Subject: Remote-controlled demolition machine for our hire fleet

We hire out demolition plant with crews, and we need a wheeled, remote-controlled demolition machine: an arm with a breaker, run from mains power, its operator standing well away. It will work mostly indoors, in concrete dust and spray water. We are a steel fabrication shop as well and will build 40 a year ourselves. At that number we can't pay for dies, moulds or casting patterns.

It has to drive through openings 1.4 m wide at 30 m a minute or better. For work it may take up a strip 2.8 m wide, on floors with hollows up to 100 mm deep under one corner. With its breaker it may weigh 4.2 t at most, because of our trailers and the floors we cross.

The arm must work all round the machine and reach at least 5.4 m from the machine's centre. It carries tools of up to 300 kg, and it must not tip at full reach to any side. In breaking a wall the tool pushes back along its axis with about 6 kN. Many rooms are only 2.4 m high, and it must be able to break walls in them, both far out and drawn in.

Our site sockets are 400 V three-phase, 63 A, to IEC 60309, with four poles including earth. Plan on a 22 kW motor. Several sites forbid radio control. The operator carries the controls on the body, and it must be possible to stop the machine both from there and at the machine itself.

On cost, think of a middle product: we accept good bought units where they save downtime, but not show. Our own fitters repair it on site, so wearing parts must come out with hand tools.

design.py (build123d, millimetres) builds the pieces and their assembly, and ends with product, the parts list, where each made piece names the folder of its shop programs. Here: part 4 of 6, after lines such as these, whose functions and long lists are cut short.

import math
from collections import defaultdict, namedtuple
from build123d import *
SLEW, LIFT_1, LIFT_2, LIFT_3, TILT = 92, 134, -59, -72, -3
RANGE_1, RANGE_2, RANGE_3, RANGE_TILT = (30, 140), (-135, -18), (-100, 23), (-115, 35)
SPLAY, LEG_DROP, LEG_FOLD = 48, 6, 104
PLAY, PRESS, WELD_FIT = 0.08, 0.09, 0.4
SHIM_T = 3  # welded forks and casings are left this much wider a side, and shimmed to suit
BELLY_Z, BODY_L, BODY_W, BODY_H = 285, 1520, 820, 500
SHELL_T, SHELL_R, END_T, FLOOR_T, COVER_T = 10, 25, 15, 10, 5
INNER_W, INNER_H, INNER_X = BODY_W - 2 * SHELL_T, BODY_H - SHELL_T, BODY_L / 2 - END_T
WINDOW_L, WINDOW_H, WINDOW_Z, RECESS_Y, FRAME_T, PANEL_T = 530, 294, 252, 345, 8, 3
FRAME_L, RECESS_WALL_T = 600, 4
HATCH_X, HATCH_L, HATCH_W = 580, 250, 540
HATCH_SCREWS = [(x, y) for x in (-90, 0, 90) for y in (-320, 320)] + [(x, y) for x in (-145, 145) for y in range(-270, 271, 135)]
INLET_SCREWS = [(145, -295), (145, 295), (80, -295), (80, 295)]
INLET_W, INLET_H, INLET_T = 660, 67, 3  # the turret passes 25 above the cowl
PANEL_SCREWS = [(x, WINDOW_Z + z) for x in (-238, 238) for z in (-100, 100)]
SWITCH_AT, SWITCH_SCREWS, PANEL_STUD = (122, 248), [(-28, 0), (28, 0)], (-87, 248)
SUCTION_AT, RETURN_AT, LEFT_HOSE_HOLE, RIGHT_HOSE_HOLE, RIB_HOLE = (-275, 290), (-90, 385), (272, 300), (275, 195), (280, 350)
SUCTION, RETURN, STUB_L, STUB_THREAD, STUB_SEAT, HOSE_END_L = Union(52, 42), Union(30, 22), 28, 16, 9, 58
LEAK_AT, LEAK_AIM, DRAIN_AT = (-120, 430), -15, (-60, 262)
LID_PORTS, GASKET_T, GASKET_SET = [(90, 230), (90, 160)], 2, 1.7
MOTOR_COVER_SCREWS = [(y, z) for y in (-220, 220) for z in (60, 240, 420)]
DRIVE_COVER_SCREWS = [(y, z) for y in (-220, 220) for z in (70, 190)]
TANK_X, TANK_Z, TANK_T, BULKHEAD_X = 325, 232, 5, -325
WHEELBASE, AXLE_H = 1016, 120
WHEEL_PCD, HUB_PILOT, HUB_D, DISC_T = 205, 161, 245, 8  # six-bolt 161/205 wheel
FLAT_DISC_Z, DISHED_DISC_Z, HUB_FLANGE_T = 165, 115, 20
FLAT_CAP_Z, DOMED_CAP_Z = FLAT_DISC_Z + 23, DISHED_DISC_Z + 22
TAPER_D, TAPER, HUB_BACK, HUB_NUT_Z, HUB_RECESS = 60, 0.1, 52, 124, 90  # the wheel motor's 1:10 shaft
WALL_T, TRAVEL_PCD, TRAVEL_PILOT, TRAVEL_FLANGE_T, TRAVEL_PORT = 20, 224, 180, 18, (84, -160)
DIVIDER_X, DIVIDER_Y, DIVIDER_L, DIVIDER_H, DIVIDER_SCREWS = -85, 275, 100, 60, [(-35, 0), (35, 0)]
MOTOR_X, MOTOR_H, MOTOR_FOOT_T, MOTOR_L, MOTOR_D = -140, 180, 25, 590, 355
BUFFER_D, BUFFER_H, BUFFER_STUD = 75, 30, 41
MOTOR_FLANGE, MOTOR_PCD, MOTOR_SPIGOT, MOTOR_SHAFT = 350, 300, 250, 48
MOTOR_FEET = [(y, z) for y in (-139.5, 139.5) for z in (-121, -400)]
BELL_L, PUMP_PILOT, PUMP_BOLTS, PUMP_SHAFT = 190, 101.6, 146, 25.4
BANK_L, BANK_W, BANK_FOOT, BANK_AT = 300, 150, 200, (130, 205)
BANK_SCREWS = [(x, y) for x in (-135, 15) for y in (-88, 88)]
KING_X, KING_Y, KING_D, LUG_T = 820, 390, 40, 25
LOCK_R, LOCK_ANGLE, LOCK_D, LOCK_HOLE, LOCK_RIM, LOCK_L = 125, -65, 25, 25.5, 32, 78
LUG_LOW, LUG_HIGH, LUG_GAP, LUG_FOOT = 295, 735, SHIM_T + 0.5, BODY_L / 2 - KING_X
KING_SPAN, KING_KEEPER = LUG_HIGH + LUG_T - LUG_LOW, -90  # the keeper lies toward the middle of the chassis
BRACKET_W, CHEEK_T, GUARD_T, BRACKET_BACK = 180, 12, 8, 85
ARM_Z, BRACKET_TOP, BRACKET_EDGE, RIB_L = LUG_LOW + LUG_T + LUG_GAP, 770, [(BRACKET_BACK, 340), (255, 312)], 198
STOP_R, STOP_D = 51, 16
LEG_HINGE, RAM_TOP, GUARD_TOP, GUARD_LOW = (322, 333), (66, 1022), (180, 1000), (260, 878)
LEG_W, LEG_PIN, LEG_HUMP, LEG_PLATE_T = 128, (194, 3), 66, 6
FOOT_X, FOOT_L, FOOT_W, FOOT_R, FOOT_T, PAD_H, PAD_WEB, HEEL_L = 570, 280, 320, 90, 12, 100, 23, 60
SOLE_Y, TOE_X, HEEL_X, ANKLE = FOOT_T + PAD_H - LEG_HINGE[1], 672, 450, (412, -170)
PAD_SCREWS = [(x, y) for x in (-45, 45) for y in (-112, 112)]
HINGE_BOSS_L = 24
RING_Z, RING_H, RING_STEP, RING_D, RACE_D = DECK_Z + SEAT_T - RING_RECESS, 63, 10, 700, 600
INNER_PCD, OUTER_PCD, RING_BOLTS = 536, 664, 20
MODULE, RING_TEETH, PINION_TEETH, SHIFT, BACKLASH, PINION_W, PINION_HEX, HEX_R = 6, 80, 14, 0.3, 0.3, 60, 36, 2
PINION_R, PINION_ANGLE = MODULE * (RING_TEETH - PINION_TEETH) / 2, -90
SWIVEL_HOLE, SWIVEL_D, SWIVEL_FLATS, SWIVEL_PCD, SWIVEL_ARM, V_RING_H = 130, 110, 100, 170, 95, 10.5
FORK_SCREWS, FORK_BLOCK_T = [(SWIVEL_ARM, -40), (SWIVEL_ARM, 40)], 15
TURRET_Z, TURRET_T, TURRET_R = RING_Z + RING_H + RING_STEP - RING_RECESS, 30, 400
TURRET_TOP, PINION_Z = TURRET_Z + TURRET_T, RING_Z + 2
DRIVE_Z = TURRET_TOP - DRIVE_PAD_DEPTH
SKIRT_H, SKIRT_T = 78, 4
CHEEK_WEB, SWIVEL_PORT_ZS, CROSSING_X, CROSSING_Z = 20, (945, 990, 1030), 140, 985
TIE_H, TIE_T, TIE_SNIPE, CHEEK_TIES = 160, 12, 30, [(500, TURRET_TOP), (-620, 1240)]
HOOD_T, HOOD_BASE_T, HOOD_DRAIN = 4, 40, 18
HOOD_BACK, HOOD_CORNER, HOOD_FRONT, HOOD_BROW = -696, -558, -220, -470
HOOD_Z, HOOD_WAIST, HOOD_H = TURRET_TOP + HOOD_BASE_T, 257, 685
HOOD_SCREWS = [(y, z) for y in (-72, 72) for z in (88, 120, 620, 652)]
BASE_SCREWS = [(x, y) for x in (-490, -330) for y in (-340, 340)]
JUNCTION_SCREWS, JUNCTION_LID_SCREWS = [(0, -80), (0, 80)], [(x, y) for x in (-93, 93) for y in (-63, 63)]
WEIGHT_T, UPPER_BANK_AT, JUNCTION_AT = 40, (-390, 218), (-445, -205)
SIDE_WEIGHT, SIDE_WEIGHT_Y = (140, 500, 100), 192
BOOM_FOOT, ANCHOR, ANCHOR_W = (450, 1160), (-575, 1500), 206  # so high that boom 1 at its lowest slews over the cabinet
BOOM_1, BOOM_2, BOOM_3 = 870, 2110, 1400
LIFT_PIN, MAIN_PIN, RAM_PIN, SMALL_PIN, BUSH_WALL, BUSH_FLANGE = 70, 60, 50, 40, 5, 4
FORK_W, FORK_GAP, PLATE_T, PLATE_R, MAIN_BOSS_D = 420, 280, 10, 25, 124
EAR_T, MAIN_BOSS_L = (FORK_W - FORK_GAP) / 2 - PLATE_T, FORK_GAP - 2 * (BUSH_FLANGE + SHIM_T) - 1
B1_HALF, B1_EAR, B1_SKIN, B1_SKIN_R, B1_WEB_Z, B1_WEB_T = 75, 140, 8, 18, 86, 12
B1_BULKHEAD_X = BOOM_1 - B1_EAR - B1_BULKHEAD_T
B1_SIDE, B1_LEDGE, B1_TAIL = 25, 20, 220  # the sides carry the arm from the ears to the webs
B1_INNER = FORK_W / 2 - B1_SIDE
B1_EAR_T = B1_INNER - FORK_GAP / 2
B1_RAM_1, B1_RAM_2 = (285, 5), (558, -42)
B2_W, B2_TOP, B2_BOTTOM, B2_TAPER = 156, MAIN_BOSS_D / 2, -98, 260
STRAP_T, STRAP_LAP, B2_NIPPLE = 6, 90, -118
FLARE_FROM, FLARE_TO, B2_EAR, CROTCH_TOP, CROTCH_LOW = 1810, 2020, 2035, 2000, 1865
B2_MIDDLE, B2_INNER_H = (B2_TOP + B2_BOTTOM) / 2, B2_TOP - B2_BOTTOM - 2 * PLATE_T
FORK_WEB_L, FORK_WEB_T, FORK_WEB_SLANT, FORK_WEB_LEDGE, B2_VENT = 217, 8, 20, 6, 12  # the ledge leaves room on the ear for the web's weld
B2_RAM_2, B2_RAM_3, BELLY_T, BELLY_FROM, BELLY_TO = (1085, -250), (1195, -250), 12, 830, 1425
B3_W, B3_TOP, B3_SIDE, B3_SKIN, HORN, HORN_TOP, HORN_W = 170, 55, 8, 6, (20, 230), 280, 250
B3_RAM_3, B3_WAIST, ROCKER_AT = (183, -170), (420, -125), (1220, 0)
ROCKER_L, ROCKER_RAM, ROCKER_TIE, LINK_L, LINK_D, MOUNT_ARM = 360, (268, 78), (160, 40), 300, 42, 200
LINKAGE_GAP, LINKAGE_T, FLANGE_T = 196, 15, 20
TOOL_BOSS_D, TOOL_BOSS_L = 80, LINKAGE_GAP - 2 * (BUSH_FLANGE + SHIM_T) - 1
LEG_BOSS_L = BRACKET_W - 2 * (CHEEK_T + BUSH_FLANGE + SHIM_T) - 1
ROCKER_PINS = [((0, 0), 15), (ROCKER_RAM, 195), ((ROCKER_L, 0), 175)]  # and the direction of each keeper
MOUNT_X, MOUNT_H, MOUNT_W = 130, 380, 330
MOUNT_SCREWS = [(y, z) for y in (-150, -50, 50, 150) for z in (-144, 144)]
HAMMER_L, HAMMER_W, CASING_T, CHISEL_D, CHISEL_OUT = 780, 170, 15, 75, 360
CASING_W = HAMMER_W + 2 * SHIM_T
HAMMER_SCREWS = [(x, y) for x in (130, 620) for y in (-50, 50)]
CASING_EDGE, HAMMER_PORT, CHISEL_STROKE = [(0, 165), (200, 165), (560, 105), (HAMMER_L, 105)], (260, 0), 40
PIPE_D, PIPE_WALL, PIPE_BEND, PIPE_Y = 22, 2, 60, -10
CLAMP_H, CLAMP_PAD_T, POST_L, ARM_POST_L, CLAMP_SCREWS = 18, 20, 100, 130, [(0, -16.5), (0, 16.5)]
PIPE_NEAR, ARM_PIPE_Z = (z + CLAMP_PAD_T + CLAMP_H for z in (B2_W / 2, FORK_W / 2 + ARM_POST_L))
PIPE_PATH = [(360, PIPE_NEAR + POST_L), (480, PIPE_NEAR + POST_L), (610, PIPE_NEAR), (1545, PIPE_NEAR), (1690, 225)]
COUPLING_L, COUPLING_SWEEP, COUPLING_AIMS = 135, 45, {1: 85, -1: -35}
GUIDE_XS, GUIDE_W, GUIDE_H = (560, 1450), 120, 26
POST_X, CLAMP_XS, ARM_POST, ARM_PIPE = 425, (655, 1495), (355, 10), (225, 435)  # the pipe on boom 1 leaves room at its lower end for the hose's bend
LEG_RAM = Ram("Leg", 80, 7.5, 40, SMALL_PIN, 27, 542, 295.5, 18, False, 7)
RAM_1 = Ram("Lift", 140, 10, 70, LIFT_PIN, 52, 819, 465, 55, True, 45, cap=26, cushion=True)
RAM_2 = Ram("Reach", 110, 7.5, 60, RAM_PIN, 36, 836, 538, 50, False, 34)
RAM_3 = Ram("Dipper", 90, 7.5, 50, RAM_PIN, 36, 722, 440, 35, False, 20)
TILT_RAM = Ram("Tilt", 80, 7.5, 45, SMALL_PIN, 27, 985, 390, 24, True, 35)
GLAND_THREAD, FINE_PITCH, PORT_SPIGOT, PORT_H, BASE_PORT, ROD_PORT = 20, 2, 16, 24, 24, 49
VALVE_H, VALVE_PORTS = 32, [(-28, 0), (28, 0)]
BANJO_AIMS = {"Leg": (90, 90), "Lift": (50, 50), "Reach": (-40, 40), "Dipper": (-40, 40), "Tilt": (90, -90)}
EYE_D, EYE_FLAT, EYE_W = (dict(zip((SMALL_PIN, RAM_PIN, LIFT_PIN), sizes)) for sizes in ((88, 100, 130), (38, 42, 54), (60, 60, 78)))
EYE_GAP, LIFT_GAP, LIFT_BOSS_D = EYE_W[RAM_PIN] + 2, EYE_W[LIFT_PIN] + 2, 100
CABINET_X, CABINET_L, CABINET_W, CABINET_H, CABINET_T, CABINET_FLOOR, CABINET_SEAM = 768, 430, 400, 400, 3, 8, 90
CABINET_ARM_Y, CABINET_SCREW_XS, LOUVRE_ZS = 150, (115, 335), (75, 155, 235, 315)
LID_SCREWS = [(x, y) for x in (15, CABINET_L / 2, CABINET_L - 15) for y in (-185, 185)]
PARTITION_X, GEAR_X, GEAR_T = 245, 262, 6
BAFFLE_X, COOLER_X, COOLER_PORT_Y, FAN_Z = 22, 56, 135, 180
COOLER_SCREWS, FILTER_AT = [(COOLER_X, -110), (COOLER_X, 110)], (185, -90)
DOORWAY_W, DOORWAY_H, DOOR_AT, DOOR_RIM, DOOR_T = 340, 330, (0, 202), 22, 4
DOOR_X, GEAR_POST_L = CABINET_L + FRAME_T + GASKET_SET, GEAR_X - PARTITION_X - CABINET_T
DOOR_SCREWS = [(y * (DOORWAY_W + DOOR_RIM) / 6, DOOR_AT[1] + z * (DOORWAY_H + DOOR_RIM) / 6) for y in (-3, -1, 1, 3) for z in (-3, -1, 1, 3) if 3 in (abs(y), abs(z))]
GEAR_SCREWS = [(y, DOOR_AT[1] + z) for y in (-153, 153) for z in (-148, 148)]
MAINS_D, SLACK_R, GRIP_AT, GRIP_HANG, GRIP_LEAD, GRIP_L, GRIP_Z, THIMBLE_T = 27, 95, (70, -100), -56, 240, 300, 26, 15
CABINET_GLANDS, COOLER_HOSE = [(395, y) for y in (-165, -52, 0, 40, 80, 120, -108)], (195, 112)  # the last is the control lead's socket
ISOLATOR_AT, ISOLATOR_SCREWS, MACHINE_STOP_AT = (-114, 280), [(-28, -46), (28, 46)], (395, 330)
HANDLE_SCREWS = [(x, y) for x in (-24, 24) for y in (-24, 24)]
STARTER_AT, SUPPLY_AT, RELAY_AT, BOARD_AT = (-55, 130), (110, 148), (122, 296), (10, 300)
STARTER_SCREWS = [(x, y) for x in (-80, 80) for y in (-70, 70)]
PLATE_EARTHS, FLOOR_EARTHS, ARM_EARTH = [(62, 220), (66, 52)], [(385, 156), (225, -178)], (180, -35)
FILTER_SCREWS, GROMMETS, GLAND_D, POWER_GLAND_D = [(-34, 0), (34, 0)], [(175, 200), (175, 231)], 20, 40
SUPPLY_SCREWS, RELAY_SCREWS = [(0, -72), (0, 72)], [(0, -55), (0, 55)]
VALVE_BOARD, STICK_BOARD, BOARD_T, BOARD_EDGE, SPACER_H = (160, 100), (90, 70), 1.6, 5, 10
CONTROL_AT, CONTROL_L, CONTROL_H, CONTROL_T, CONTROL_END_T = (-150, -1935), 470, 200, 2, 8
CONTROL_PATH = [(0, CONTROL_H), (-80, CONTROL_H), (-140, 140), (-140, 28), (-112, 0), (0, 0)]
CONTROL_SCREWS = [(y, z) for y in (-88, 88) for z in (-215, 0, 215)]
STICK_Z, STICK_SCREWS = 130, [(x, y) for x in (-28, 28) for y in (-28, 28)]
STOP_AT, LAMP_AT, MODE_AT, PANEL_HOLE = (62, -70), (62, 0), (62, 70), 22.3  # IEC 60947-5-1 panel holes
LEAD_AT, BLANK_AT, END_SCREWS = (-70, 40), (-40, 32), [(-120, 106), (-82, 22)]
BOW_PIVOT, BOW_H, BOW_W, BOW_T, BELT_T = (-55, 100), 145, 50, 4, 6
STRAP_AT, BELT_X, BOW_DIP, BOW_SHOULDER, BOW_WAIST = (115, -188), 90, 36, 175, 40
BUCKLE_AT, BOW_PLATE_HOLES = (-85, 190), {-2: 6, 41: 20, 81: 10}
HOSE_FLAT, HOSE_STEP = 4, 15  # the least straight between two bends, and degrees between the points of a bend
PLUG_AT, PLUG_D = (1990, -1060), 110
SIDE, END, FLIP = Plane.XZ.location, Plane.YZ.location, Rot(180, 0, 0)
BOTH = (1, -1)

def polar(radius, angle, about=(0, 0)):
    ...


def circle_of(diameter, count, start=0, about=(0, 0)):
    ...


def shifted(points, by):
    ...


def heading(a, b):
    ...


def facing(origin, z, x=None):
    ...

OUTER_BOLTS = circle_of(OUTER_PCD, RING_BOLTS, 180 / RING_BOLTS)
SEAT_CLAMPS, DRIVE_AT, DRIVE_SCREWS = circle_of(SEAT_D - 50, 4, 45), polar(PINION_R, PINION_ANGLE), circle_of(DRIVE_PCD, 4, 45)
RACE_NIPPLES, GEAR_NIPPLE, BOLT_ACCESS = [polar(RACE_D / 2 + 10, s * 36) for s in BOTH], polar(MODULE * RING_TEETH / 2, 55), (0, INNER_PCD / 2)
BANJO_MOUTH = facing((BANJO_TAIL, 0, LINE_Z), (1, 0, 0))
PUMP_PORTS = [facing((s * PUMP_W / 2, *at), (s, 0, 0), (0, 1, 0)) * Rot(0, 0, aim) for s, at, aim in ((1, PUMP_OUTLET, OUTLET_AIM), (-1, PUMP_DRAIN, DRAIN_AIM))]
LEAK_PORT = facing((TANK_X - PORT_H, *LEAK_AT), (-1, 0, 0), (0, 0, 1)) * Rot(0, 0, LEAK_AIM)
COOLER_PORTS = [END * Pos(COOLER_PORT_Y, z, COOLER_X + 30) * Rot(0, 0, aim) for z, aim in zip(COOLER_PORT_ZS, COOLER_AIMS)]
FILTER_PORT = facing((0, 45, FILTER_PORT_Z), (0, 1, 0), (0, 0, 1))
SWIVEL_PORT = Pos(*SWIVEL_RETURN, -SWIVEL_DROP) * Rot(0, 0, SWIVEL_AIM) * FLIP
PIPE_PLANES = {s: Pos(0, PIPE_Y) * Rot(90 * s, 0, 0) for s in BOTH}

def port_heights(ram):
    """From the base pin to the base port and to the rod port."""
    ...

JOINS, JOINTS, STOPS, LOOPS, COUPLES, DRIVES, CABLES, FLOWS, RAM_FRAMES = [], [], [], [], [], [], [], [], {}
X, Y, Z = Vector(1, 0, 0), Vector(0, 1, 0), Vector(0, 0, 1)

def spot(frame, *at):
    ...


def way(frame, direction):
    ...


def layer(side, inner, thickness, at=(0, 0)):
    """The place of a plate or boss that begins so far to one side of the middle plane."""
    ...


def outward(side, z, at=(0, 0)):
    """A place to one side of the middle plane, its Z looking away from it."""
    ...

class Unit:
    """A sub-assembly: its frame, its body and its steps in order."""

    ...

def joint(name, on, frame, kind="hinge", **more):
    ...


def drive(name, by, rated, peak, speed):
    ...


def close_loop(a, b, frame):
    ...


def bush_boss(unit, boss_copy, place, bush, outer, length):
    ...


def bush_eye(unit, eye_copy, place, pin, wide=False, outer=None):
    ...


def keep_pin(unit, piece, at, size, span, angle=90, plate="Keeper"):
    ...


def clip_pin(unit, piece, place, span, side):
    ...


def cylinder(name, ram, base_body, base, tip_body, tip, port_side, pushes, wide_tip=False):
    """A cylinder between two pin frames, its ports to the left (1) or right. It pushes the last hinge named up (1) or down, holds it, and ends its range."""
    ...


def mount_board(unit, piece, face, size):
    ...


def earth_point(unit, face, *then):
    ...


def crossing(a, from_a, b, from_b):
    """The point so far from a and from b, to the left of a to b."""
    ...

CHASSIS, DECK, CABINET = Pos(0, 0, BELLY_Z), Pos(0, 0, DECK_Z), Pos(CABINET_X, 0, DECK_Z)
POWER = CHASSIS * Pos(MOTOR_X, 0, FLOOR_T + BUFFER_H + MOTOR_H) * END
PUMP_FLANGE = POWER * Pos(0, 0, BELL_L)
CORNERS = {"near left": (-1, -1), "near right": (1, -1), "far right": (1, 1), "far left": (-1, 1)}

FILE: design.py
BRACKETS = {name: Pos(sx * KING_X, sy * KING_Y) * Rot(0, 0, sy * (90 - sx * (90 - SPLAY))) * SIDE for name, (sx, sy) in CORNERS.items()}
RAMS = dict.fromkeys(CORNERS, LEG_RAM) | {"boom 1": RAM_1, "boom 2": RAM_2, "boom 3": RAM_3, "tool": TILT_RAM}
TURRET = Rot(0, 0, SLEW)
LOWER = TURRET * SIDE * Pos(*BOOM_FOOT) * Rot(0, 0, LIFT_1)
MAIN = LOWER * Pos(BOOM_1, 0) * Rot(0, 0, LIFT_2)
DIPPER = MAIN * Pos(BOOM_2, 0) * Rot(0, 0, LIFT_3)
TOOL = DIPPER * Pos(BOOM_3, 0) * Rot(0, 0, TILT)
LINK_END = polar(MOUNT_ARM, TILT + 90, (BOOM_3, 0))
LINK_START = crossing(ROCKER_AT, ROCKER_L, LINK_END, LINK_L)
ROCKER = DIPPER * Pos(*ROCKER_AT) * Rot(0, 0, heading(ROCKER_AT, LINK_START))
LINK = DIPPER * Pos(*LINK_START) * Rot(0, 0, heading(LINK_START, LINK_END))
BREAKER = TOOL * Pos(MOUNT_X + 2 * FLANGE_T, MOUNT_ARM / 2)
CONTROL = Pos(*CONTROL_AT) * SIDE
GRIP = CABINET * SIDE * Pos(*GRIP_AT, CABINET_ARM_Y + 10) * Rot(0, 0, GRIP_HANG)


def weld_chassis(machine):
    """MAG fillet welds throughout."""
    u = machine.at(CHASSIS)
    shell = u.put("Chassis shell")
    u.put("Deck rib", Pos(BULKHEAD_X, 0) * END, -X * 500, weld=shell)
    tank = u.put("Tank wall", Pos(), X * 500, weld=shell)
    u.put("Tank stub", facing((TANK_X, *SUCTION_AT), -X), weld=tank)
    leak = facing((TANK_X, *LEAK_AT), -X, Z)
    u.put("Port boss", leak, weld=tank)
    frames = [u.put("Recess frame", SIDE * layer(s, RECESS_Y - FRAME_T, FRAME_T), -Z * 520, weld=shell) for s in BOTH]
    for frame, turn in zip(frames, (180, 0)):
        u.put("Side doubler", Rot(0, 0, turn) * SIDE * Pos(0, 0, BODY_W / 2), weld=shell)
        for s in BOTH:
            u.put("Recess wall", Rot(0, 0, turn) * END * layer(s, FRAME_L / 2 - RECESS_WALL_T, RECESS_WALL_T), -Z * 520, weld=[shell, frame])
    floor = u.put("Chassis floor", Pos(), -Z * 60, weld=[shell, *frames])
    for sx, sy in CORNERS.values():
        u.put("Travel motor wall", SIDE * layer(sy, INNER_W / 2 - WALL_T, WALL_T, (sx * WHEELBASE / 2, AXLE_H)), X * sx * 420, weld=[shell, floor])
    ends = {s: u.put(piece, END * layer(s, INNER_X, END_T), X * s * 60, weld=[shell, floor] + [tank] * (s > 0)) for s, piece in ((1, "Drive end"), (-1, "Motor end"))}
    u.put("Return stub", facing((BODY_L / 2, *RETURN_AT), X), weld=ends[1])
    stops = []
    for sx, sy in CORNERS.values():
        for piece, z in (("Chassis quadrant", LUG_LOW), ("Chassis lug", LUG_HIGH)):
            place, inward = facing((sx * KING_X, sy * KING_Y, z - BELLY_Z + LUG_T * (sx * sy < 0)), Z * sx * sy, X * sx), 1 if z == LUG_LOW else -1
            lug = u.put(piece, place, X * sx * 100, weld=ends[sx])
            stops.append((place * Pos(*polar(-STOP_R, SPLAY / 2), -LUG_T * (inward != sx * sy)), Z * inward * 60, lug))
    for s in BOTH:
        machine.at(CABINET).put("Cabinet arm", SIDE * layer(s, CABINET_ARM_Y - 10, 20), X * 150, weld=ends[1])
    machine.at(DECK).put("Ring seat", weld=shell)
    for place, move, lug in stops:
        u.put("Stop pin", place, move, press=lug)
    u.screws("Port elbow", LEAK_PORT, travel=250, then=[-Z * 150, -Y * 400])
    u.screws("Drain plug", facing((BODY_L / 2, *DRAIN_AT), X))
    u.screws("Suction hose end", facing((TANK_X - STUB_L, *SUCTION_AT), -X), travel=120, then=[-Y * 300])

def fit_wheels(machine):
    kinds = {-1: ("Long hub", "Flat hub cap", "Flat rim", FLAT_DISC_Z, FLAT_CAP_Z, 190), 1: ("Short hub", "Domed hub cap", "Dished rim", DISHED_DISC_Z, DOMED_CAP_Z, 30)}
    for name, (sx, sy) in CORNERS.items():
        hub_piece, cap_piece, rim_piece, disc_z, cap_z, clock = kinds[sx]
        body, frame, turned = f"{name} wheel", CHASSIS * facing((sx * WHEELBASE / 2, sy * BODY_W / 2, AXLE_H), Y * sy, X * sx), Rot(0, 0, clock)
        side, u = machine.at(frame), machine.at(frame * turned, body)
        motor = side.pair("Travel motor", "Travel rotor", Pos(), body, shift=turned)
        side.screws("Bolt M16x50", Pos(0, 0, TRAVEL_FLANGE_T), circle_of(TRAVEL_PCD, 4, 45), travel=60)
        u.put(hub_piece)
        u.screws("Hub nut", Pos(0, 0, HUB_NUT_Z), travel=80)
        u.screws(cap_piece, Pos(0, 0, cap_z))
        wheel = Unit(body, u.frame, body)
        wheel.put("Tyre", Pos(), -Z * 200, press=wheel.put(rim_piece))  # its beads are levered over the flange by way of the well before it is filled
        u.take(wheel, Z * 250)
        u.screws("Wheel bolt", Pos(0, 0, disc_z + DISC_T), circle_of(WHEEL_PCD, 6))
        joint(body, "chassis", facing(frame.position, Y))
        drive(body, motor, 1800, 1900, 118)


def fit_power(machine):
    u = machine.at(CHASSIS)
    u.put("Valve bank", Pos(*BANK_AT, FLOOR_T), Z * 40, -Y * BANK_AT[1], -X * 1100)
    u.screws("Bolt M10x20", Pos(*BANK_AT, FLOOR_T + 10), BANK_SCREWS, travel=180, then=[-Y * BANK_AT[1], -X * 1100])
    for s in BOTH:
        u.put("Flow divider", Pos(DIVIDER_X, s * DIVIDER_Y, FLOOR_T), Z * 200, Y * s * 250)
        u.screws("Bolt M8x20", Pos(DIVIDER_X, s * DIVIDER_Y) * FLIP, DIVIDER_SCREWS)
    unit = Unit("power unit", POWER, "chassis")
    motor = unit.pair("Motor", "Motor rotor", Pos(), "pump shaft")
    coupling = unit.put("Coupling", body="pump shaft", press=motor[1])  # both hubs are keyed, on a transition fit with a set screw
    unit.put("Bell housing", Pos(), Z * 250)
    for x, y in circle_of(MOTOR_PCD, 4, 45):
        unit.put("Bolt M16x40", Pos(x, y, -20) * FLIP, -Z * 40.5, X * x)
    pump = unit.pair("Pump", "Pump rotor", Pos(0, 0, BELL_L), "pump shaft")
    JOINS.append([pump[1], coupling, "press"])
    unit.screws("Cap screw M12x35", Pos(0, 0, BELL_L + 14), circle_of(PUMP_BOLTS, 2))
    for y, z in MOTOR_FEET:
        foot, bench = Pos(MOTOR_X + z, y, FLOOR_T), unit.at(CHASSIS)
        bench.put("Motor buffer", foot, -Z * 60)
        bench.put("Motor nut", foot * Pos(0, 0, BUFFER_H + MOTOR_FOOT_T), Z * 17, Y * y)
    u.take(unit, Z * 4, -X * 1100)
    u.screws("Bolt M12x20", FLIP, [(MOTOR_X + z, y) for y, z in MOTOR_FEET])
    joint("pump shaft", "chassis", POWER)
    DRIVES.append({"joint": "pump shaft", "by": motor, "rated": 143, "peak": 350, "speed": 8820})
    for piece, port in zip(("Pressure elbow", "Port elbow"), PUMP_PORTS):
        machine.at(PUMP_FLANGE).screws(piece, port, then=[-Z * 80, way(port, Z * 400)])

    u.put("Motor cover", END * layer(-1, BODY_L / 2, COVER_T), -X * 200)
    u.screws("Bolt M10x20", END * Rot(0, 180, 0) * Pos(0, 0, BODY_L / 2 + COVER_T), MOTOR_COVER_SCREWS)
    u.put("Drive cover", END * Pos(0, 0, BODY_L / 2))
    u.screws("Bolt M10x20", END * Pos(0, 0, BODY_L / 2 + COVER_T), DRIVE_COVER_SCREWS)
    near = SIDE * Pos(0, 0, RECESS_Y)
    panel = Unit("switch panel", CHASSIS * near, "chassis")
    panel.put("Switch panel")
    panel.put("Control switch", Pos(*SWITCH_AT, PANEL_T))
    panel.screws("Cap screw M4x10", Pos(*SWITCH_AT) * FLIP, SWITCH_SCREWS)
    panel.screws("Cap screw M6x12", Pos(*PANEL_STUD, PANEL_T))
    panel.screws("Nut", Pos(*PANEL_STUD) * FLIP)
    u.take(panel, -Y * 45, Z * 0.1)
    u.screws("Button screw M8x12", near * Pos(0, 0, PANEL_T), PANEL_SCREWS)

    lid = machine.at(DECK * Pos(HATCH_X, 0))
    lid.put("Tank gasket")
    lid.put("Tank lid", Pos(0, 0, GASKET_SET))
    top = Pos(0, 0, GASKET_SET + COVER_T)
    lid.screws("Sealing washer", top, HATCH_SCREWS)
    lid.screws("Button screw M8x16", top * Pos(0, 0, 1), HATCH_SCREWS)
    lid.screws("Breather", top, LID_PORTS[:1])
    lid.screws("Oil sensor", top, LID_PORTS[1:], travel=220)
    inlet = Unit("air inlet", DECK * Pos(-HATCH_X, 0), "chassis")
    plate = inlet.put("Inlet plate")
    cowl = inlet.put("Inlet cowl", Pos(0, 0, COVER_T) * SIDE, Z * 60, weld=plate)
    for s in BOTH:
        inlet.put("Inlet mesh", Pos(0, 0, COVER_T) * SIDE * layer(s, INLET_W / 2, 2), -Y * s * 60, weld=cowl)
    machine.take(inlet, Z * 150)
    machine.at(inlet.frame).screws("Button screw M8x16", Pos(0, 0, COVER_T), INLET_SCREWS)


def fit_outrigger(machine, name):
    frame, (sx, sy) = BRACKETS[name], CORNERS[name]
    bracket, inner, level = Unit(f"{name} bracket", frame, f"{name} swing"), BRACKET_W / 2 - CHEEK_T, SIDE.inverse()
    back = bracket.put("Bracket back", END * Pos(0, 0, BRACKET_BACK))
    arm = bracket.put("Bracket arm", level * Pos(0, 0, ARM_Z + LUG_T / 2) * outward(sx * sy, -LUG_T / 2), -X * 60, weld=back)
    bracket.put("Bracket lug", level * Pos(0, 0, LUG_HIGH - LUG_GAP - LUG_T), -X * 60, weld=back)
    cheeks = []
    for s in BOTH:
        cheek = Unit(f"{name} bracket cheek {len(cheeks) + 1}", frame, bracket.body)
        cheeks.append(cheek.put("Bracket cheek", layer(s, inner, CHEEK_T), weld=[back, arm]))
        cheek.put("Bracket boss", outward(s, EYE_GAP / 2, RAM_TOP), -Z * s * 60, weld=cheeks[-1])
        cheek.put("Hinge boss", layer(s, BRACKET_W / 2, HINGE_BOSS_L, LEG_HINGE), Z * s * 60, weld=cheeks[-1])
        cheek.put("Bracket rib", Pos(*BRACKET_EDGE[0], s * (BRACKET_W + HINGE_BOSS_L) / 2) * Rot(0, 0, heading(*BRACKET_EDGE)) * Pos(0, CHEEK_T / 2) * Rot(90 * s, 0, 0), Z * s * 60, weld=cheeks[-1])
        bracket.take(cheek, Z * s * 200)
    guard = bracket.put("Ram guard", Pos(), X * 250, weld=cheeks)
    slope = heading(GUARD_TOP, GUARD_LOW)
    bracket.put("Lashing eye", Pos(*polar(38, slope, GUARD_TOP), -CHEEK_T / 2) * Rot(0, 0, slope), X * 250, weld=guard)

    leg = Unit(f"{name} leg", frame * Pos(*LEG_HINGE), f"{name} leg")
    nipple = Rot(0, 0, -90)
    tube, sides = leg.put("Leg boss", nipple), []
    for s in BOTH:
        cheek = Unit(f"{name} leg cheek {len(sides) + 1}", leg.frame, leg.body)
        sides.append(cheek.put("Leg cheek", layer(s, LEG_W / 2 - CHEEK_T, CHEEK_T), weld=tube))
        cheek.put("Leg eye boss", outward(s, EYE_GAP / 2, LEG_PIN), -Z * s * 60, weld=sides[-1])
        leg.take(cheek, Z * s * 150)
    leg.put("Leg top", Pos(), Y * 300, weld=sides)
    leg.put("Leg bottom", Pos(), -Y * 250, weld=sides)
    sole = Pos(FOOT_X, SOLE_Y) * level
    leg.put("Foot plate", Pos(), -Y * 100, weld=sides)
    bush_boss(leg, tube, nipple, "Small bush", TOOL_BOSS_D, LEG_BOSS_L)
    leg.put("Foot pad", sole * Pos(0, 0, -FOOT_T - PAD_H), -Y * 60)
    leg.screws("Bolt M12x35", sole * Pos(0, 0, -FOOT_T - PAD_WEB) * FLIP, PAD_SCREWS, travel=130)

    u = machine.at(frame, bracket.body)
    u.take(bracket, X * 300)
    for z in (ARM_Z - SHIM_T, LUG_HIGH - LUG_GAP):
        u.put("Kingpin shim", level * Pos(0, 0, z), Z * sx * sy * 250)
    keep_pin(machine.at(Pos(0, 0, LUG_LOW + KING_SPAN / 2)), "Kingpin", (sx * KING_X, sy * KING_Y), KING_D, KING_SPAN, sy * KING_KEEPER, "Kingpin keeper")
    lock_place = level * Pos(*polar(LOCK_R, sx * sy * LOCK_ANGLE), ARM_Z + LUG_T)
    lock = u.put("Lock pin", lock_place, Y * (LOCK_L + 5), Z * sx * sy * 200, body=f"{name} lock")
    joint(f"{name} lock", "chassis", frame * lock_place, "slide", range=[0, LOCK_L + 2], lifts_off=True, comes_out=True)  # its balls keep it in, not only its weight
    joint(bracket.body, "chassis", facing(spot(frame, 0, LUG_HIGH), -Z * sx * sy), range=[0, SPLAY], after={f"{name} lock": LOCK_L + 2, leg.body: 30}, holds_by=[lock, arm])
    joint(leg.body, bracket.body, leg.frame, range=[-LEG_DROP, LEG_FOLD])  # below 0 the leg jacks the machine up
    ram = cylinder(name, LEG_RAM, bracket.body, frame * Pos(*RAM_TOP), leg.body, leg.frame * Pos(*LEG_PIN), -1, -1)
    out = Vector(way(ram.frame, Z))
    machine.take(ram, out * 800)
    clip_pin(u, "Bracket pin", Pos(*RAM_TOP), BRACKET_W, -sx * sy)
    machine.take(leg, out * 300)
    clip_pin(u, "Hinge pin", Pos(*LEG_HINGE), BRACKET_W + 2 * HINGE_BOSS_L, sx * sy)
    u.screws("Bolt M10x20", Pos(*LEG_HINGE) * level * Pos(0, 0, (SMALL_PIN - PLAY) / 2 + 20), [(0, s * (BRACKET_W + HINGE_BOSS_L) / 2) for s in BOTH])
    clip_pin(machine.at(leg.frame, leg.body), "Leg pin", Pos(*LEG_PIN), LEG_W, sx * sy)


def fit_turret(machine):
    ring = machine.pair("Slew inner ring", "Slew outer ring", Pos(0, 0, RING_Z), "slew", shift=TURRET)
    machine.screws("Cap screw M16x70", Pos(0, 0, RING_Z + RING_H - 16), circle_of(INNER_PCD, RING_BOLTS), travel=100)
    swivel = machine.pair("Swivel spindle", "Swivel sleeve", DECK, "slew", shift=TURRET)
    machine.screws("Bolt M10x20", DECK * Pos(0, 0, 12), circle_of(SWIVEL_PCD, 4, 45))
    joint("slew", "chassis", Pos(0, 0, TURRET_Z))

    frame, top = Unit("turret frame", TURRET, "slew"), Pos(0, 0, TURRET_TOP)
    plate = frame.put("Turret plate", Pos(0, 0, TURRET_Z))
    frame.put("Drive seat", Pos(*DRIVE_AT, TURRET_Z), weld=plate)
    frame.put("Ring skirt", Pos(0, 0, TURRET_Z - SKIRT_H), -Z * 60, weld=plate)
    side, nipple = frame.at(TURRET * SIDE), Pos(*BOOM_FOOT) * Rot(0, 0, 20)
    cheeks = [bossed(side, "Turret cheek", s, ANCHOR_W / 2 - CHEEK_WEB, CHEEK_WEB, [("Anchor boss", ANCHOR)], LIFT_GAP, weld=plate) for s in BOTH]
    for x, z in CHEEK_TIES:
        frame.put("Cheek tie", Pos(x, 0, z) * END, X * x / 4, weld=cheeks)
    tube = side.put("Main boss", nipple, Z * 300, weld=cheeks)
    bush_boss(side, tube, nipple, "Main bush", MAIN_BOSS_D, MAIN_BOSS_L)
    u = machine.at(TURRET, "slew")
    u.take(frame, Z * 400)
    u.screws("Cap screw M16x55", top, OUTER_BOLTS, travel=70)
    u.screws("Grease nipple", top, [*RACE_NIPPLES, GEAR_NIPPLE])
    u.screws("Drain plug", top, [BOLT_ACCESS])
    u.put("Swivel seal", top, Z * 250, press=swivel[1])
    u.put("Fork block", top, Z * 250)
    u.put("Torque fork", top * Pos(0, 0, FORK_BLOCK_T), Z * 200)
    u.screws("Bolt M12x40", top * Pos(0, 0, FORK_BLOCK_T + 8), FORK_SCREWS)

    gearing, pad = Unit("slew drive", TURRET * Pos(*DRIVE_AT), "slew"), Pos(0, 0, DRIVE_Z)
    meshed = Rot(0, 0, PINION_ANGLE)
    motor = gearing.pair("Slew drive", "Slew shaft", pad, "slew pinion", shift=meshed)
    pinion = gearing.put("Slew pinion", Pos(0, 0, PINION_Z) * meshed, -Z * 80, body="slew pinion")
    gearing.put("End washer", Pos(0, 0, PINION_Z) * FLIP, body="slew pinion")
    gearing.screws("Bolt M12x25", Pos(0, 0, PINION_Z - 6) * FLIP, body="slew pinion")
    u.take(gearing, Z * 400)
    machine.at(gearing.frame, "slew").screws("Cap screw M16x40", pad * Pos(0, 0, 15), DRIVE_SCREWS, travel=350)
    joint("slew pinion", "slew", gearing.frame * pad)
    COUPLES.append({"follows": "slew pinion", "drive": "slew", "ratio": -RING_TEETH / PINION_TEETH, "between": [pinion, ring[0]]})
    drive("slew", motor, 6000, 7000, 26)  # 125 cm3 at 16.5 MPa give 328 N m, and 7880 after 4.2 x 80 / 14, before losses; the peak is braking on the relief valves


def fit_hood(machine):
    u, top = machine.at(TURRET, "slew"), Pos(0, 0, HOOD_Z)
    base = Unit("counterweight", TURRET, "slew")
    sole = base.put("Hood base", Pos(0, 0, TURRET_TOP))
    weight = base.put("Counterweight", top * END * Pos(0, 0, HOOD_BACK), Z * 60, weld=sole)
    for s in BOTH:
        base.put("Side weight", top * END * Pos(s * SIDE_WEIGHT_Y, 0, HOOD_BACK + WEIGHT_T), X * 60, Z * 60, weld=[sole, weight])
    base.put("Valve bank", top * Pos(*UPPER_BANK_AT))
    base.screws("Bolt M10x25", top * Pos(*UPPER_BANK_AT, 10), BANK_SCREWS)
    box = top * Pos(*JUNCTION_AT)
    base.put("Junction box", box)
    base.screws("Cap screw M6x16", box * Pos(0, 0, 4), JUNCTION_SCREWS)
    mount_board(base, "Valve board", box * Pos(0, 0, 8), VALVE_BOARD)
    base.put("Junction lid", box * Pos(0, 0, 60))
    base.screws("Cap screw M4x12", box * Pos(0, 0, 63), JUNCTION_LID_SCREWS)
    u.take(base, -X * 500)
    u.screws("Bolt M16x65", top, BASE_SCREWS, travel=80)

    hood = Unit("hood", TURRET * top, "slew")
    back = hood.put("Hood back")
    sides = [hood.put(piece, Pos(), Y * s * 200, weld=back) for s, piece in ((1, "Hood left"), (-1, "Hood right"))]
    hood.put("Hood top", Pos(0, 0, HOOD_H), weld=[back, *sides])
    u.take(hood, -X * 600)
    u.screws("Button screw M10x20", top * END * Rot(0, 180, 0) * Pos(0, 0, HOOD_T - HOOD_BACK), HOOD_SCREWS)


def bossed(unit, piece, side, inner, thickness, bosses, gap=EYE_GAP, **joins):
    """A plate that has its inner bosses welded on before it joins the unit."""
    plate = Unit(f"{unit.name} {piece.lower()} {'right' if side > 0 else 'left'}", unit.frame, unit.body)
    name = plate.put(piece, layer(side, inner, thickness), **joins)
    for boss_piece, at in bosses:
        plate.put(boss_piece, outward(side, gap / 2, at), -Z * side * 80, weld=name)
    unit.take(plate, Z * side * 250)
    return name


def clamp_pipe(unit, pads, piece, place, side):
    """Lays a pipe in clamps on the pads, whose Z looks outward."""
    axes = [pad * Pos(0, 0, CLAMP_PAD_T + CLAMP_H) for pad in pads]
    for axis in axes:
        unit.put("Clamp half", axis * FLIP, Z * side * 200)
    pipe = unit.put(piece, place, Z * side * 200)
    for axis in axes:
        unit.put("Clamp half", axis, clamp=pipe)
        unit.screws("Cap screw M6x45", axis * Pos(0, 0, CLAMP_H), CLAMP_SCREWS, travel=70)
    return pipe


def fit_lower_boom(machine):
    boom, ends = Unit("boom 1", LOWER, "boom 1"), (Pos(), Pos(BOOM_1, 0) * Rot(0, 0, 180))
    back = boom.put("Lower boom back")
    bulkhead = boom.put("Lower boom bulkhead", Pos(B1_BULKHEAD_X, 0) * END, -Y * 100, weld=back)
    webs = {s: boom.put("Lower boom web", layer(s, B1_WEB_Z, B1_WEB_T), -Y * 100, weld=[back, bulkhead]) for s in BOTH}
    sides, feet = {}, []
    for s, hand in ((1, "right"), (-1, "left")):
        bosses = [boom.put(piece, outward(s, gap / 2, at), Z * s * 200, weld=webs[s]) for piece, gap, at in (("Lift boss", LIFT_GAP, B1_RAM_1), ("Lower boom boss", EYE_GAP, B1_RAM_2))]
        side = Unit(f"boom 1 side {hand}", LOWER, boom.body)
        sides[s] = side.put("Lower boom side", layer(s, B1_INNER, B1_SIDE), weld=[back, *bosses])
        foot, _ = [side.put("Lower boom ear", end * layer(s, FORK_GAP / 2, B1_EAR_T), -Z * s * 60, weld=[sides[s], back, *more]) for end, more in zip(ends, ([], [bulkhead]))]
        feet.append(foot)
        boom.take(side, Z * s * 100)
    boom.put("Lower boom front", Pos(), -Y * 100, weld=[*webs.values(), *sides.values(), *feet])
    pads = {s: outward(s, FORK_W / 2 + ARM_POST_L, ARM_POST) for s in BOTH}
    for s in BOTH:
        post = boom.put("Long pipe post", outward(s, FORK_W / 2, ARM_POST), weld=sides[s])
        boom.put("Hose guide", Pos(ARM_POST[0], ARM_POST[1] - 15, s * (FORK_W + ARM_POST_L) / 2) * Rot(0, 90, 0), -Y * 60, weld=post)
        boom.put("Clamp pad", pads[s], weld=post)

    u = machine.at(LOWER, boom.body)
    joint(boom.body, "slew", LOWER, range=[limit - LIFT_1 for limit in RANGE_1])
    ram = cylinder(boom.body, RAM_1, "slew", TURRET * SIDE * Pos(*ANCHOR), boom.body, LOWER * Pos(*B1_RAM_1), -1, -1)
    machine.take(ram, Vector(way(ram.frame, Z * 120)), Z * 400)
    keep_pin(machine.at(TURRET * SIDE, "slew"), "Anchor pin", ANCHOR, LIFT_PIN, ANCHOR_W, -90)
    u.take(boom, -Y * 400)
    keep_pin(u, "Main pin", (0, 0), MAIN_PIN, FORK_W)
    keep_pin(u, "Lift pin", B1_RAM_1, LIFT_PIN, FORK_W)
    for s in BOTH:
        start, end = (Pos(x, ARM_POST[1], s * ARM_PIPE_Z) * END for x in ARM_PIPE)
        pipe = clamp_pipe(u, [pads[s]], "Short pipe", start, s)
        for place in (start * FLIP, end):
            u.put("Hose union", place, crimp=pipe)  # its nut closes a cutting ring on the pipe


def coupling_place(side):
    """The quick coupling at the end of a tool pipe, on boom 2."""
    return PIPE_PLANES[side] * Pos(*PIPE_PATH[-1]) * Rot(0, 0, heading(*PIPE_PATH[-2:])) * END * Rot(0, 0, COUPLING_AIMS[side])


def fit_main_boom(machine):
    boom, nipple = Unit("boom 2", MAIN, "boom 2"), Rot(0, 0, B2_NIPPLE)
    bottom = boom.put("Main boom bottom")
    bulkhead = boom.put("Main boom bulkhead", Pos(FLARE_FROM - 25, B2_MIDDLE) * END, Y * 100, weld=bottom)
    slant = Rot(0, -FORK_WEB_SLANT, 0) * Pos(-FORK_WEB_L / 2, 0)
    webs = {s: boom.put("Fork web", outward(s, FORK_GAP / 2 + FORK_WEB_LEDGE, (B2_EAR, B2_MIDDLE)) * slant, Y * 100, weld=bottom) for s in BOTH}
    sides = {s: boom.put(piece, Pos(), Z * s * 200, weld=[bottom, bulkhead, webs[s]]) for s, piece in ((1, "Main boom right"), (-1, "Main boom left"))}
    top = boom.put("Main boom top", Pos(0, B2_TOP) * SIDE, Y * 60, weld=[*sides.values(), *webs.values()])
    tube = boom.put("Main boss", nipple, -X * 100, weld=[top, bottom, *sides.values()])
    boom.put("Boom strap", Pos(), -X * 200, weld=[tube, top, bottom, *sides.values()])
    pads = {s: [outward(s, B2_W / 2 + POST_L, (POST_X, PIPE_Y)), *[outward(s, B2_W / 2, (x, PIPE_Y)) for x in CLAMP_XS]] for s in BOTH}
    for s in BOTH:
        boom.put("Fork ear", layer(s, FORK_GAP / 2, EAR_T, (BOOM_2, 0)), X * 200, weld=[sides[s], webs[s], top, bottom])
        bossed(boom, "Belly plate", s, B2_W / 2 - BELLY_T, BELLY_T, [("Belly boss", at) for at in (B2_RAM_2, B2_RAM_3)], weld=sides[s])
        post = boom.put("Pipe post", outward(s, B2_W / 2, (POST_X, PIPE_Y)), weld=sides[s])
        for pad, on in zip(pads[s], (post, sides[s], sides[s])):
            boom.put("Clamp pad", pad, weld=on)
    for x in GUIDE_XS:
        boom.put("Hose guide", Pos(x, B2_BOTTOM) * Rot(0, 90, 0), -Y * 60, weld=bottom)
    bush_boss(boom, tube, nipple, "Main bush", MAIN_BOSS_D, MAIN_BOSS_L)
    for s in BOTH:
        plane = PIPE_PLANES[s]
        pipe = clamp_pipe(boom, pads[s], "Tool pipe", plane, s)
        boom.put("Hose union", plane * Pos(*PIPE_PATH[0]) * END * FLIP, crimp=pipe)
        boom.put("Quick coupling", coupling_place(s), crimp=pipe)

    u, below = machine.at(MAIN, boom.body), machine.at(LOWER, "boom 1")
    joint(boom.body, "boom 1", MAIN, range=[limit - LIFT_2 for limit in RANGE_2])
    ram = cylinder(boom.body, RAM_2, boom.body, MAIN * Pos(*B2_RAM_2), "boom 1", LOWER * Pos(*B1_RAM_2), 1, 1)
    machine.at(ram.frame).take(ram, -Z * 400)
    keep_pin(below, "Long ram pin", B1_RAM_2, RAM_PIN, FORK_W)
    u.take(boom, X * 250, Y * 500)
    keep_pin(below, "Main pin", (BOOM_1, 0), MAIN_PIN, FORK_W)
    keep_pin(u, "Belly pin", B2_RAM_2, RAM_PIN, B2_W)


def fit_dipper(machine):
    boom, inner, level = Unit("boom 3", DIPPER, "boom 3"), B3_W / 2 - B3_SIDE, SIDE.inverse()
    nipples = [Rot(0, 0, 185), Pos(*ROCKER_AT) * Rot(0, 0, -90), Pos(BOOM_3, 0)]
    top = boom.put("Dipper top", Pos(0, B3_TOP - B3_SKIN) * level)
    sides = {s: bossed(boom, "Dipper side", s, inner, B3_SIDE, [("Dipper boss", B3_RAM_3), ("Horn inner boss", HORN)], weld=top) for s in BOTH}
    tubes = [boom.put(piece, place, Z * 300, weld=sides.values()) for piece, place in zip(("Main boss", "Tool boss", "Tool boss"), nipples)]
    boom.put("Dipper bottom", Pos(), X * 300 - Y * 120, weld=[*sides.values(), tubes[0]])
    boom.put("Horn plate", END * Pos(0, 0, -38), -X * 100, weld=sides.values())
    boom.put("Horn cap", Pos(-40, HORN_TOP) * END, Y * 60, weld=sides.values())
    for s in BOTH:
        boom.put("Horn boss", Pos(*HORN, s * B3_W / 2) * Rot(0, 90 - 90 * s, 0), weld=sides[s])
    bush_boss(boom, tubes[0], nipples[0], "Main bush", MAIN_BOSS_D, MAIN_BOSS_L)
    for tube, place in zip(tubes[1:], nipples[1:]):
        bush_boss(boom, tube, place, "Small bush", TOOL_BOSS_D, TOOL_BOSS_L)

    u, below = machine.at(DIPPER, boom.body), machine.at(MAIN, "boom 2")
    joint(boom.body, "boom 2", DIPPER, range=[limit - LIFT_3 for limit in RANGE_3])
    ram = cylinder(boom.body, RAM_3, "boom 2", MAIN * Pos(*B2_RAM_3), boom.body, DIPPER * Pos(*B3_RAM_3), -1, 1)
    machine.at(ram.frame).take(ram, Z * 60, X * 300)
    keep_pin(below, "Belly pin", B2_RAM_3, RAM_PIN, B2_W)
    below.take(boom, X * 350)
    keep_pin(below, "Main pin", (BOOM_2, 0), MAIN_PIN, FORK_W, 180)
    keep_pin(u, "Dipper pin", B3_RAM_3, RAM_PIN, B3_W, 20)

def fit_tool(machine):
    span, link_pin = LINKAGE_GAP + 2 * LINKAGE_T, (0, MOUNT_ARM)
    rocker = Unit("rocker", ROCKER, "rocker")
    tie = rocker.put("Rocker tie", Pos(*ROCKER_TIE, -LINKAGE_GAP / 2))
    mount, face = Unit("tool mount", TOOL, "tool"), Pos(MOUNT_X, MOUNT_ARM / 2) * END
    plate = mount.put("Mount plate", face)
    for s in BOTH:
        rocker.put("Rocker plate", layer(s, LINKAGE_GAP / 2, LINKAGE_T), Z * s * 60, weld=tie)
        mount.put("Mount cheek", layer(s, LINKAGE_GAP / 2, LINKAGE_T), -X * 60, weld=plate)
    link, ends = Unit("push link", LINK, "push link"), (Pos(), Pos(LINK_L, 0) * Rot(0, 0, 180))
    shank = link.put("Push link bar", END * Pos(0, 0, EYE_FLAT[SMALL_PIN]))
    for end, eye_copy in [(end, link.put("Wide eye", end, way(end, -X * 60), weld=shank)) for end in ends]:
        bush_eye(link, eye_copy, end, SMALL_PIN, wide=True)

    joint("tool", "boom 3", TOOL, range=[limit - TILT for limit in RANGE_TILT])
    joint("rocker", "boom 3", ROCKER)
    joint("push link", "rocker", LINK)
    close_loop("push link", "tool", TOOL * Pos(*link_pin))
    ram = cylinder("tool", TILT_RAM, "boom 3", DIPPER * Pos(*HORN), "rocker", ROCKER * Pos(*ROCKER_RAM), -1, -1, wide_tip=True)
    u, tool = machine.at(DIPPER, "boom 3"), machine.at(TOOL, "tool")
    u.take(ram, X * 200, Y * 300)
    keep_pin(u, "Horn pin", HORN, SMALL_PIN, HORN_W)
    u.take(rocker, X * 450)
    machine.at(LINK).take(link, X * 200)
    u.take(mount, X * 200)
    for at, angle in ROCKER_PINS:
        keep_pin(machine.at(ROCKER, "rocker"), "Tool pin", at, SMALL_PIN, span, angle)
    for at in ((0, 0), link_pin):
        keep_pin(tool, "Tool pin", at, SMALL_PIN, span, 0)

    breaker = Unit("breaker", BREAKER, "tool")
    head = breaker.put("Breaker head", END * Pos(0, 0, -FLANGE_T))
    sides = [breaker.put("Casing side", layer(s, CASING_W / 2, CASING_T), X * 60, weld=head) for s in BOTH]
    for turn in (Pos(), FLIP):
        breaker.put("Casing cover", turn, way(turn, Y * 150), weld=sides)
    breaker.pair("Hammer", "Chisel", Pos(), "chisel", X * 850, shift=END * Pos(0, 0, HAMMER_L))
    for s in BOTH:
        breaker.put("Casing shim", layer(s, HAMMER_W / 2, SHIM_T), X * 750)
        breaker.screws("Bolt M20x45", outward(s, CASING_W / 2 + CASING_T), HAMMER_SCREWS, travel=60)
    tool.take(breaker, X * 100)
    tool.screws("Bolt M16x40", face * FLIP, MOUNT_SCREWS)
    joint("chisel", "tool", BREAKER * END * Pos(0, 0, HAMMER_L), "slide", range=[0, CHISEL_STROKE], holds_by="load")


def fit_cabinet(machine):
    u, inside = Unit("cabinet", CABINET, "chassis"), Pos(0, 0, CABINET_FLOOR)
    floor = u.put("Cabinet floor")
    wall = u.put("Cabinet wall", weld=floor)
    partition = u.put("Cabinet partition", END * Pos(0, 0, PARTITION_X), -X * 260, weld=[floor, wall])
    for at in GEAR_SCREWS:
        u.put("Gear post", END * Pos(*at, PARTITION_X + CABINET_T), X * 200, weld=partition)
    u.put("Door frame", END * Pos(0, 0, CABINET_L), weld=wall)
    baffle = u.put("Cooler baffle", END * Pos(0, 0, BAFFLE_X), -X * 60, weld=floor)
    louvre = u.put("Louvre panel", Pos(), -X * 100, weld=[floor, wall, baffle])
    for z in LOUVRE_ZS:
        u.put("Louvre blade", Pos(0, 0, z) * SIDE, -X * 60, weld=louvre)
    u.put("Cabinet rim", Pos(0, 0, CABINET_H - 8), weld=[wall, louvre, partition])
    u.put("Oil cooler", inside, Z * 420)
    u.put("Oil filter", inside * Pos(*FILTER_AT), Z * 420)
    u.screws("Bolt M8x20", FLIP, [(x, -y) for x, y in COOLER_SCREWS + shifted(FILTER_SCREWS, FILTER_AT)])
    for piece, points in (("Power gland", CABINET_GLANDS[:2]), ("Cable gland", CABINET_GLANDS[2:-1]), ("Lead socket", CABINET_GLANDS[-1:])):
        u.screws(piece, FLIP, [(x, -y) for x, y in points])
    for at in GROMMETS:
        u.put("Grommet", END * Pos(*at, PARTITION_X), X * 40, -Y * 60, X * 200, snap=partition)
    earth_point(u, inside * Pos(*FLOOR_EARTHS[0]), X * 100)
    earth_point(u, Pos(*FLOOR_EARTHS[1]) * FLIP)
    line = Unit("return line", CHASSIS, "chassis")
    pipe = line.put("Return pipe", Pos(0, RETURN_AT[0]) * SIDE)
    line.put("Return nut", facing((BODY_L / 2 + STUB_L, *RETURN_AT), X), -X * 40, crimp=pipe)  # both nuts close their cutting rings once the cabinet is bolted down
    u.put("Filter union", inside * Pos(*FILTER_AT) * FLIP, crimp=pipe)
    machine.take(line, X * 60)
    machine.take(u, Z * 400)
    u = machine.at(CABINET)
    for x, way_out in zip(CABINET_SCREW_XS, (Z * 350, X * 150)):
        u.screws("Bolt M10x25", inside, [(x, s * CABINET_ARM_Y) for s in BOTH], travel=60, then=[way_out])
    u.screws("Return elbow", inside * Pos(*FILTER_AT) * FILTER_PORT, travel=30, then=[Z * 450])
    for port in COOLER_PORTS:
        u.screws("Cooler elbow", inside * port, travel=15, then=[Y * 20, Z * 450])

    gear_unit, face = Unit("switchgear", CABINET, "chassis"), END * Pos(0, 0, GEAR_X + GEAR_T)
    gear_unit.put("Gear plate", END * Pos(0, 0, GEAR_X))
    for piece, at, points in (("Isolator", ISOLATOR_AT, ISOLATOR_SCREWS), ("Starter", STARTER_AT, STARTER_SCREWS), ("Power supply", SUPPLY_AT, SUPPLY_SCREWS), ("Safety relay", RELAY_AT, RELAY_SCREWS)):
        gear_unit.put(piece, face * Pos(*at))
        gear_unit.screws("Cap screw M4x12", face * Pos(*at, 6), points)
    mount_board(gear_unit, "Valve board", face * Pos(*BOARD_AT), VALVE_BOARD)
    for at in PLATE_EARTHS:
        earth_point(gear_unit, face * Pos(*at))
    u.take(gear_unit, X * 250)
    u.screws("Cap screw M6x16", face, GEAR_SCREWS, travel=200)
    stop = facing((MACHINE_STOP_AT[0], CABINET_W / 2, MACHINE_STOP_AT[1]), Y)
    u.put("Stop button", stop)
    u.screws("Panel nut", stop * Pos(0, 0, -CABINET_T) * FLIP, travel=70, then=[X * 100])
    door = Unit("switchgear door", CABINET * END * Pos(0, 0, DOOR_X), "chassis")
    door.put("Switchgear door")
    door.put("Isolator handle", Pos(*ISOLATOR_AT, DOOR_T))
    door.screws("Cap screw M4x10", Pos(*ISOLATOR_AT) * FLIP, HANDLE_SCREWS)
    u.put("Door gasket", END * Pos(0, 0, CABINET_L + FRAME_T))
    u.take(door, X * 100)
    u.screws("Cap screw M6x12", END * Pos(0, 0, DOOR_X + DOOR_T), DOOR_SCREWS)  # on bare spots, so that they earth the door
    machine.put("Cable grip", GRIP, -Y * 20, X * 500)
    machine.screws("Bolt M16x40", GRIP * Pos(0, 0, THIMBLE_T), then=[X * 400])
    earth_point(u, SIDE * Pos(*ARM_EARTH, CABINET_ARM_Y + 10))
    u.screws("Lead plug", Pos(*CABINET_GLANDS[-1], -22) * FLIP)
    u.put("Cabinet gasket", Pos(0, 0, CABINET_H))
    lid = Pos(0, 0, CABINET_H + GASKET_SET)
    u.put("Cabinet lid", lid)
    u.screws("Sealing washer", lid * Pos(0, 0, COVER_T), LID_SCREWS)
    u.screws("Bolt M8x16", lid * Pos(0, 0, COVER_T + 1), LID_SCREWS)


def banjo_places(name):
    """The two hose ports of a cylinder's holding valve, X the way that each hose leaves. Those of a leg look toward the middle of the chassis."""
    ram, hand = RAMS[name], math.prod(CORNERS.get(name, ()))
    top = RAM_FRAMES[name] * facing((ram.bore / 2 + ram.wall + PORT_H + VALVE_H, 0, port_heights(ram)[ram.pulls]), X, -Z if ram.pulls else Z)
    return [top * Pos(*at) * Rot(0, 0, hand * aim) for at, aim in zip(VALVE_PORTS, BANJO_AIMS[ram.name])]


def fit_hose_ends(machine):
    """They come with their hoses. The far side of the chassis stays open until the swivel's are on."""
    for name, ram in RAMS.items():
        for place in banjo_places(name):
            piece, way_out = ("Leg banjo", [way(place, X * 150), Z * 400]) if ram is LEG_RAM else ("Boom banjo", [way(place, X * 250)])
            machine.screws(piece, place, body=f"{name} barrel", travel=20, then=way_out)
    machine.at(DECK).screws("Return elbow", SWIVEL_PORT, travel=20, then=[Y * 200, -Z * 100, Y * 300])
    u, far = machine.at(CHASSIS), Rot(0, 0, 180) * SIDE * Pos(0, 0, RECESS_Y)
    u.put("Recess panel", far)
    u.screws("Button screw M8x12", far * Pos(0, 0, PANEL_T), PANEL_SCREWS)


def build_control_box(machine):
    box, inner, face = Unit("control box", CONTROL, "chassis"), CONTROL_L / 2 - CONTROL_END_T, Pos(0, CONTROL_H / 2) * END
    shell = box.put("Control shell")
    box.put("Control rim", face * Pos(0, 0, -CONTROL_END_T - GASKET_SET), weld=shell)  # TIG
    for s, piece in ((1, "Control end"), (-1, "Control lead end")):
        box.put(piece, layer(s, inner, CONTROL_END_T), Z * s * 60, weld=shell)
    box.screws("Cable gland", outward(-1, CONTROL_L / 2, LEAD_AT))
    box.screws("Blanking plug", outward(1, CONTROL_L / 2, BLANK_AT))
    box.screws("Cap screw M3x6", outward(1, CONTROL_L / 2), END_SCREWS)
    back = Pos(CONTROL_PATH[2][0], 0, STRAP_AT[1])
    box.put("Strap", back, -X * 60)
    box.screws("Cap screw M6x16", back * facing((-4, STRAP_AT[0], 0), -X))
    box.screws("Nut", back * facing((CONTROL_T, STRAP_AT[0], 0), X), travel=160)

    panel, front = Unit("control panel", CONTROL * face, "chassis"), Pos(0, 0, PANEL_T)
    panel.put("Control panel")
    for hand, s in (("left", 1), ("right", -1)):
        stick = Pos(0, s * STICK_Z)
        parts = panel.pair("Joystick base", "Joystick lever", stick, f"{hand} joystick", -Z * 200, shift=Pos(0, 0, 7))
        panel.screws("Cap screw M4x10", stick * front, STICK_SCREWS)
        joint(f"{hand} joystick", "chassis", panel.frame * stick * Pos(0, 0, 7), "ball", range=[-18, 18], holds_by=parts)  # a gimbal that its own spring centres
    for piece, at in (("Stop button", STOP_AT), ("Fault lamp", LAMP_AT), ("Mode switch", MODE_AT)):
        panel.put(piece, front * Pos(*at))
        panel.screws("Panel nut", Pos(*at) * FLIP, travel=70)
    mount_board(panel, "Joystick board", FLIP, STICK_BOARD)
    box.put("Control gasket", face * Pos(0, 0, -GASKET_SET))
    box.take(panel, X * 100)
    box.screws("Cap screw M4x12", face * front, CONTROL_SCREWS)

    bow, top = Unit("bow", CONTROL * Pos(*BOW_PIVOT), "chassis"), Pos(0, BOW_H - BOW_DIP + BOW_T)
    hoop, flank = bow.put("Control bow"), Rot(heading((BOW_WAIST, 0), (BOW_SHOULDER, BOW_DIP)), 0, 0)
    bow.put("Belt arm", top, Y * 100, weld=hoop)
    bow.put("Bow plate", Pos(0, BOW_H, -BOW_SHOULDER) * flank * Pos(0, BOW_T, 12), Y * 100, weld=hoop)
    bow.pair("Belt", "Buckle", top * Pos(BELT_X, 0), "chassis", X * 100, shift=Pos(0, *BUCKLE_AT))
    bow.screws("Cap screw M6x20", top * facing((BELT_X, BELT_T, 0), Y))
    bow.screws("Nut", top * facing((BELT_X, -4, 0), -Y))
    box.take(bow, Y * 250)
    for s in BOTH:
        box.screws("Button screw M8x12", outward(s, CONTROL_L / 2 + BOW_T, BOW_PIVOT))
    machine.take(box, Z * 300)
    machine.put("Mains plug", facing((*PLUG_AT, PLUG_D / 2), (1, -1, 0)))


MACHINE = Unit("machine", Pos(), "chassis")
weld_chassis(MACHINE)
fit_wheels(MACHINE)
fit_power(MACHINE)
for corner in CORNERS:
    fit_outrigger(MACHINE, corner)
for stage in (fit_cabinet, fit_turret, fit_lower_boom, fit_main_boom, fit_dipper, fit_tool, fit_hose_ends, fit_hood, build_control_box):
    stage(MACHINE)


# ---------------------------------------------------------------- hoses and wires

HOSE, WIRE = "black rubber", "dark grey plastic"


def on(body, frame):
    """Makes the points of a hose or wire, each a place and a direction in that frame."""
    return lambda at, direction: [body, spot(frame, *at), way(frame, Vector(direction).normalized())]


def cable(d, finish, *points):
    CABLES.append({"d": d, "finish": finish, "through": points})


def mirror_of(at, sx, sy):
    return lambda *vectors: at(*[(sx * x, sy * y, z) for x, y, z in vectors])


def ahead(point, length):
    body, at, direction = point
    return [body, spot(Pos(*at), Vector(direction) * length), direction]


def mouth_of(body, frame, sense):
    """The point where a hose leaves a fitting (1) or enters it (-1)."""
    return on(body, frame)((0, 0, 0), Z * sense)


def banjo_of(name, index):
    return mouth_of(f"{name} barrel", banjo_places(name)[index] * BANJO_MOUTH, -1)


def bends(size, at, start, route, end):
    """The points along a route, each of its corners rounded as widely as its two legs allow."""
    lead, *between, tail = route
    corners = [Vector(point[1]) for point in (start, ahead(start, lead), *[at(p, X) for p in between], ahead(end, -tail), end)]
    legs = [b - a for a, b in zip(corners, corners[1:])]
    turns = [0, *[a.get_angle(b) for a, b in zip(legs, legs[1:])], 0]
    tangents = [math.tan(math.radians(turn / 2)) for turn in turns]
    room = [(leg.length - HOSE_FLAT) / (a + b) for leg, a, b in zip(legs, tangents, tangents[1:])]
    points = []
    for k in range(1, len(legs)):
        radius, steps = min(room[k - 1], room[k]), math.ceil(turns[k] / HOSE_STEP)
        assert radius >= size.bend, "bent tighter than this hose allows"
        before, after = (leg.normalized() * radius * tangents[k] for leg in (legs[k - 1], legs[k]))
        arc = Edge.make_tangent_arc(corners[k] - before, before, corners[k] + after)
        points += [on(start[0], Pos())(arc @ (i / steps), arc % (i / steps)) for i in range(steps + 1)]
    return points


def hose(size, at, first, *between, last, straight=(True, True)):
    """Between its ends stand points, and routes from one point to the next. An end is straight unless it has a fitting of its own among the pieces."""
    steps = [first, *[ahead(first, size.end)] * straight[0], *between, *[ahead(last, -size.end)] * straight[1], last]  # a straight hose end is a stiff length of the hose
    runs = [bends(size, at, *steps[k - 1:k + 2]) if isinstance(step, tuple) else [step] for k, step in enumerate(steps)]
    cable(size.d, HOSE, *[point for run in runs for point in run])
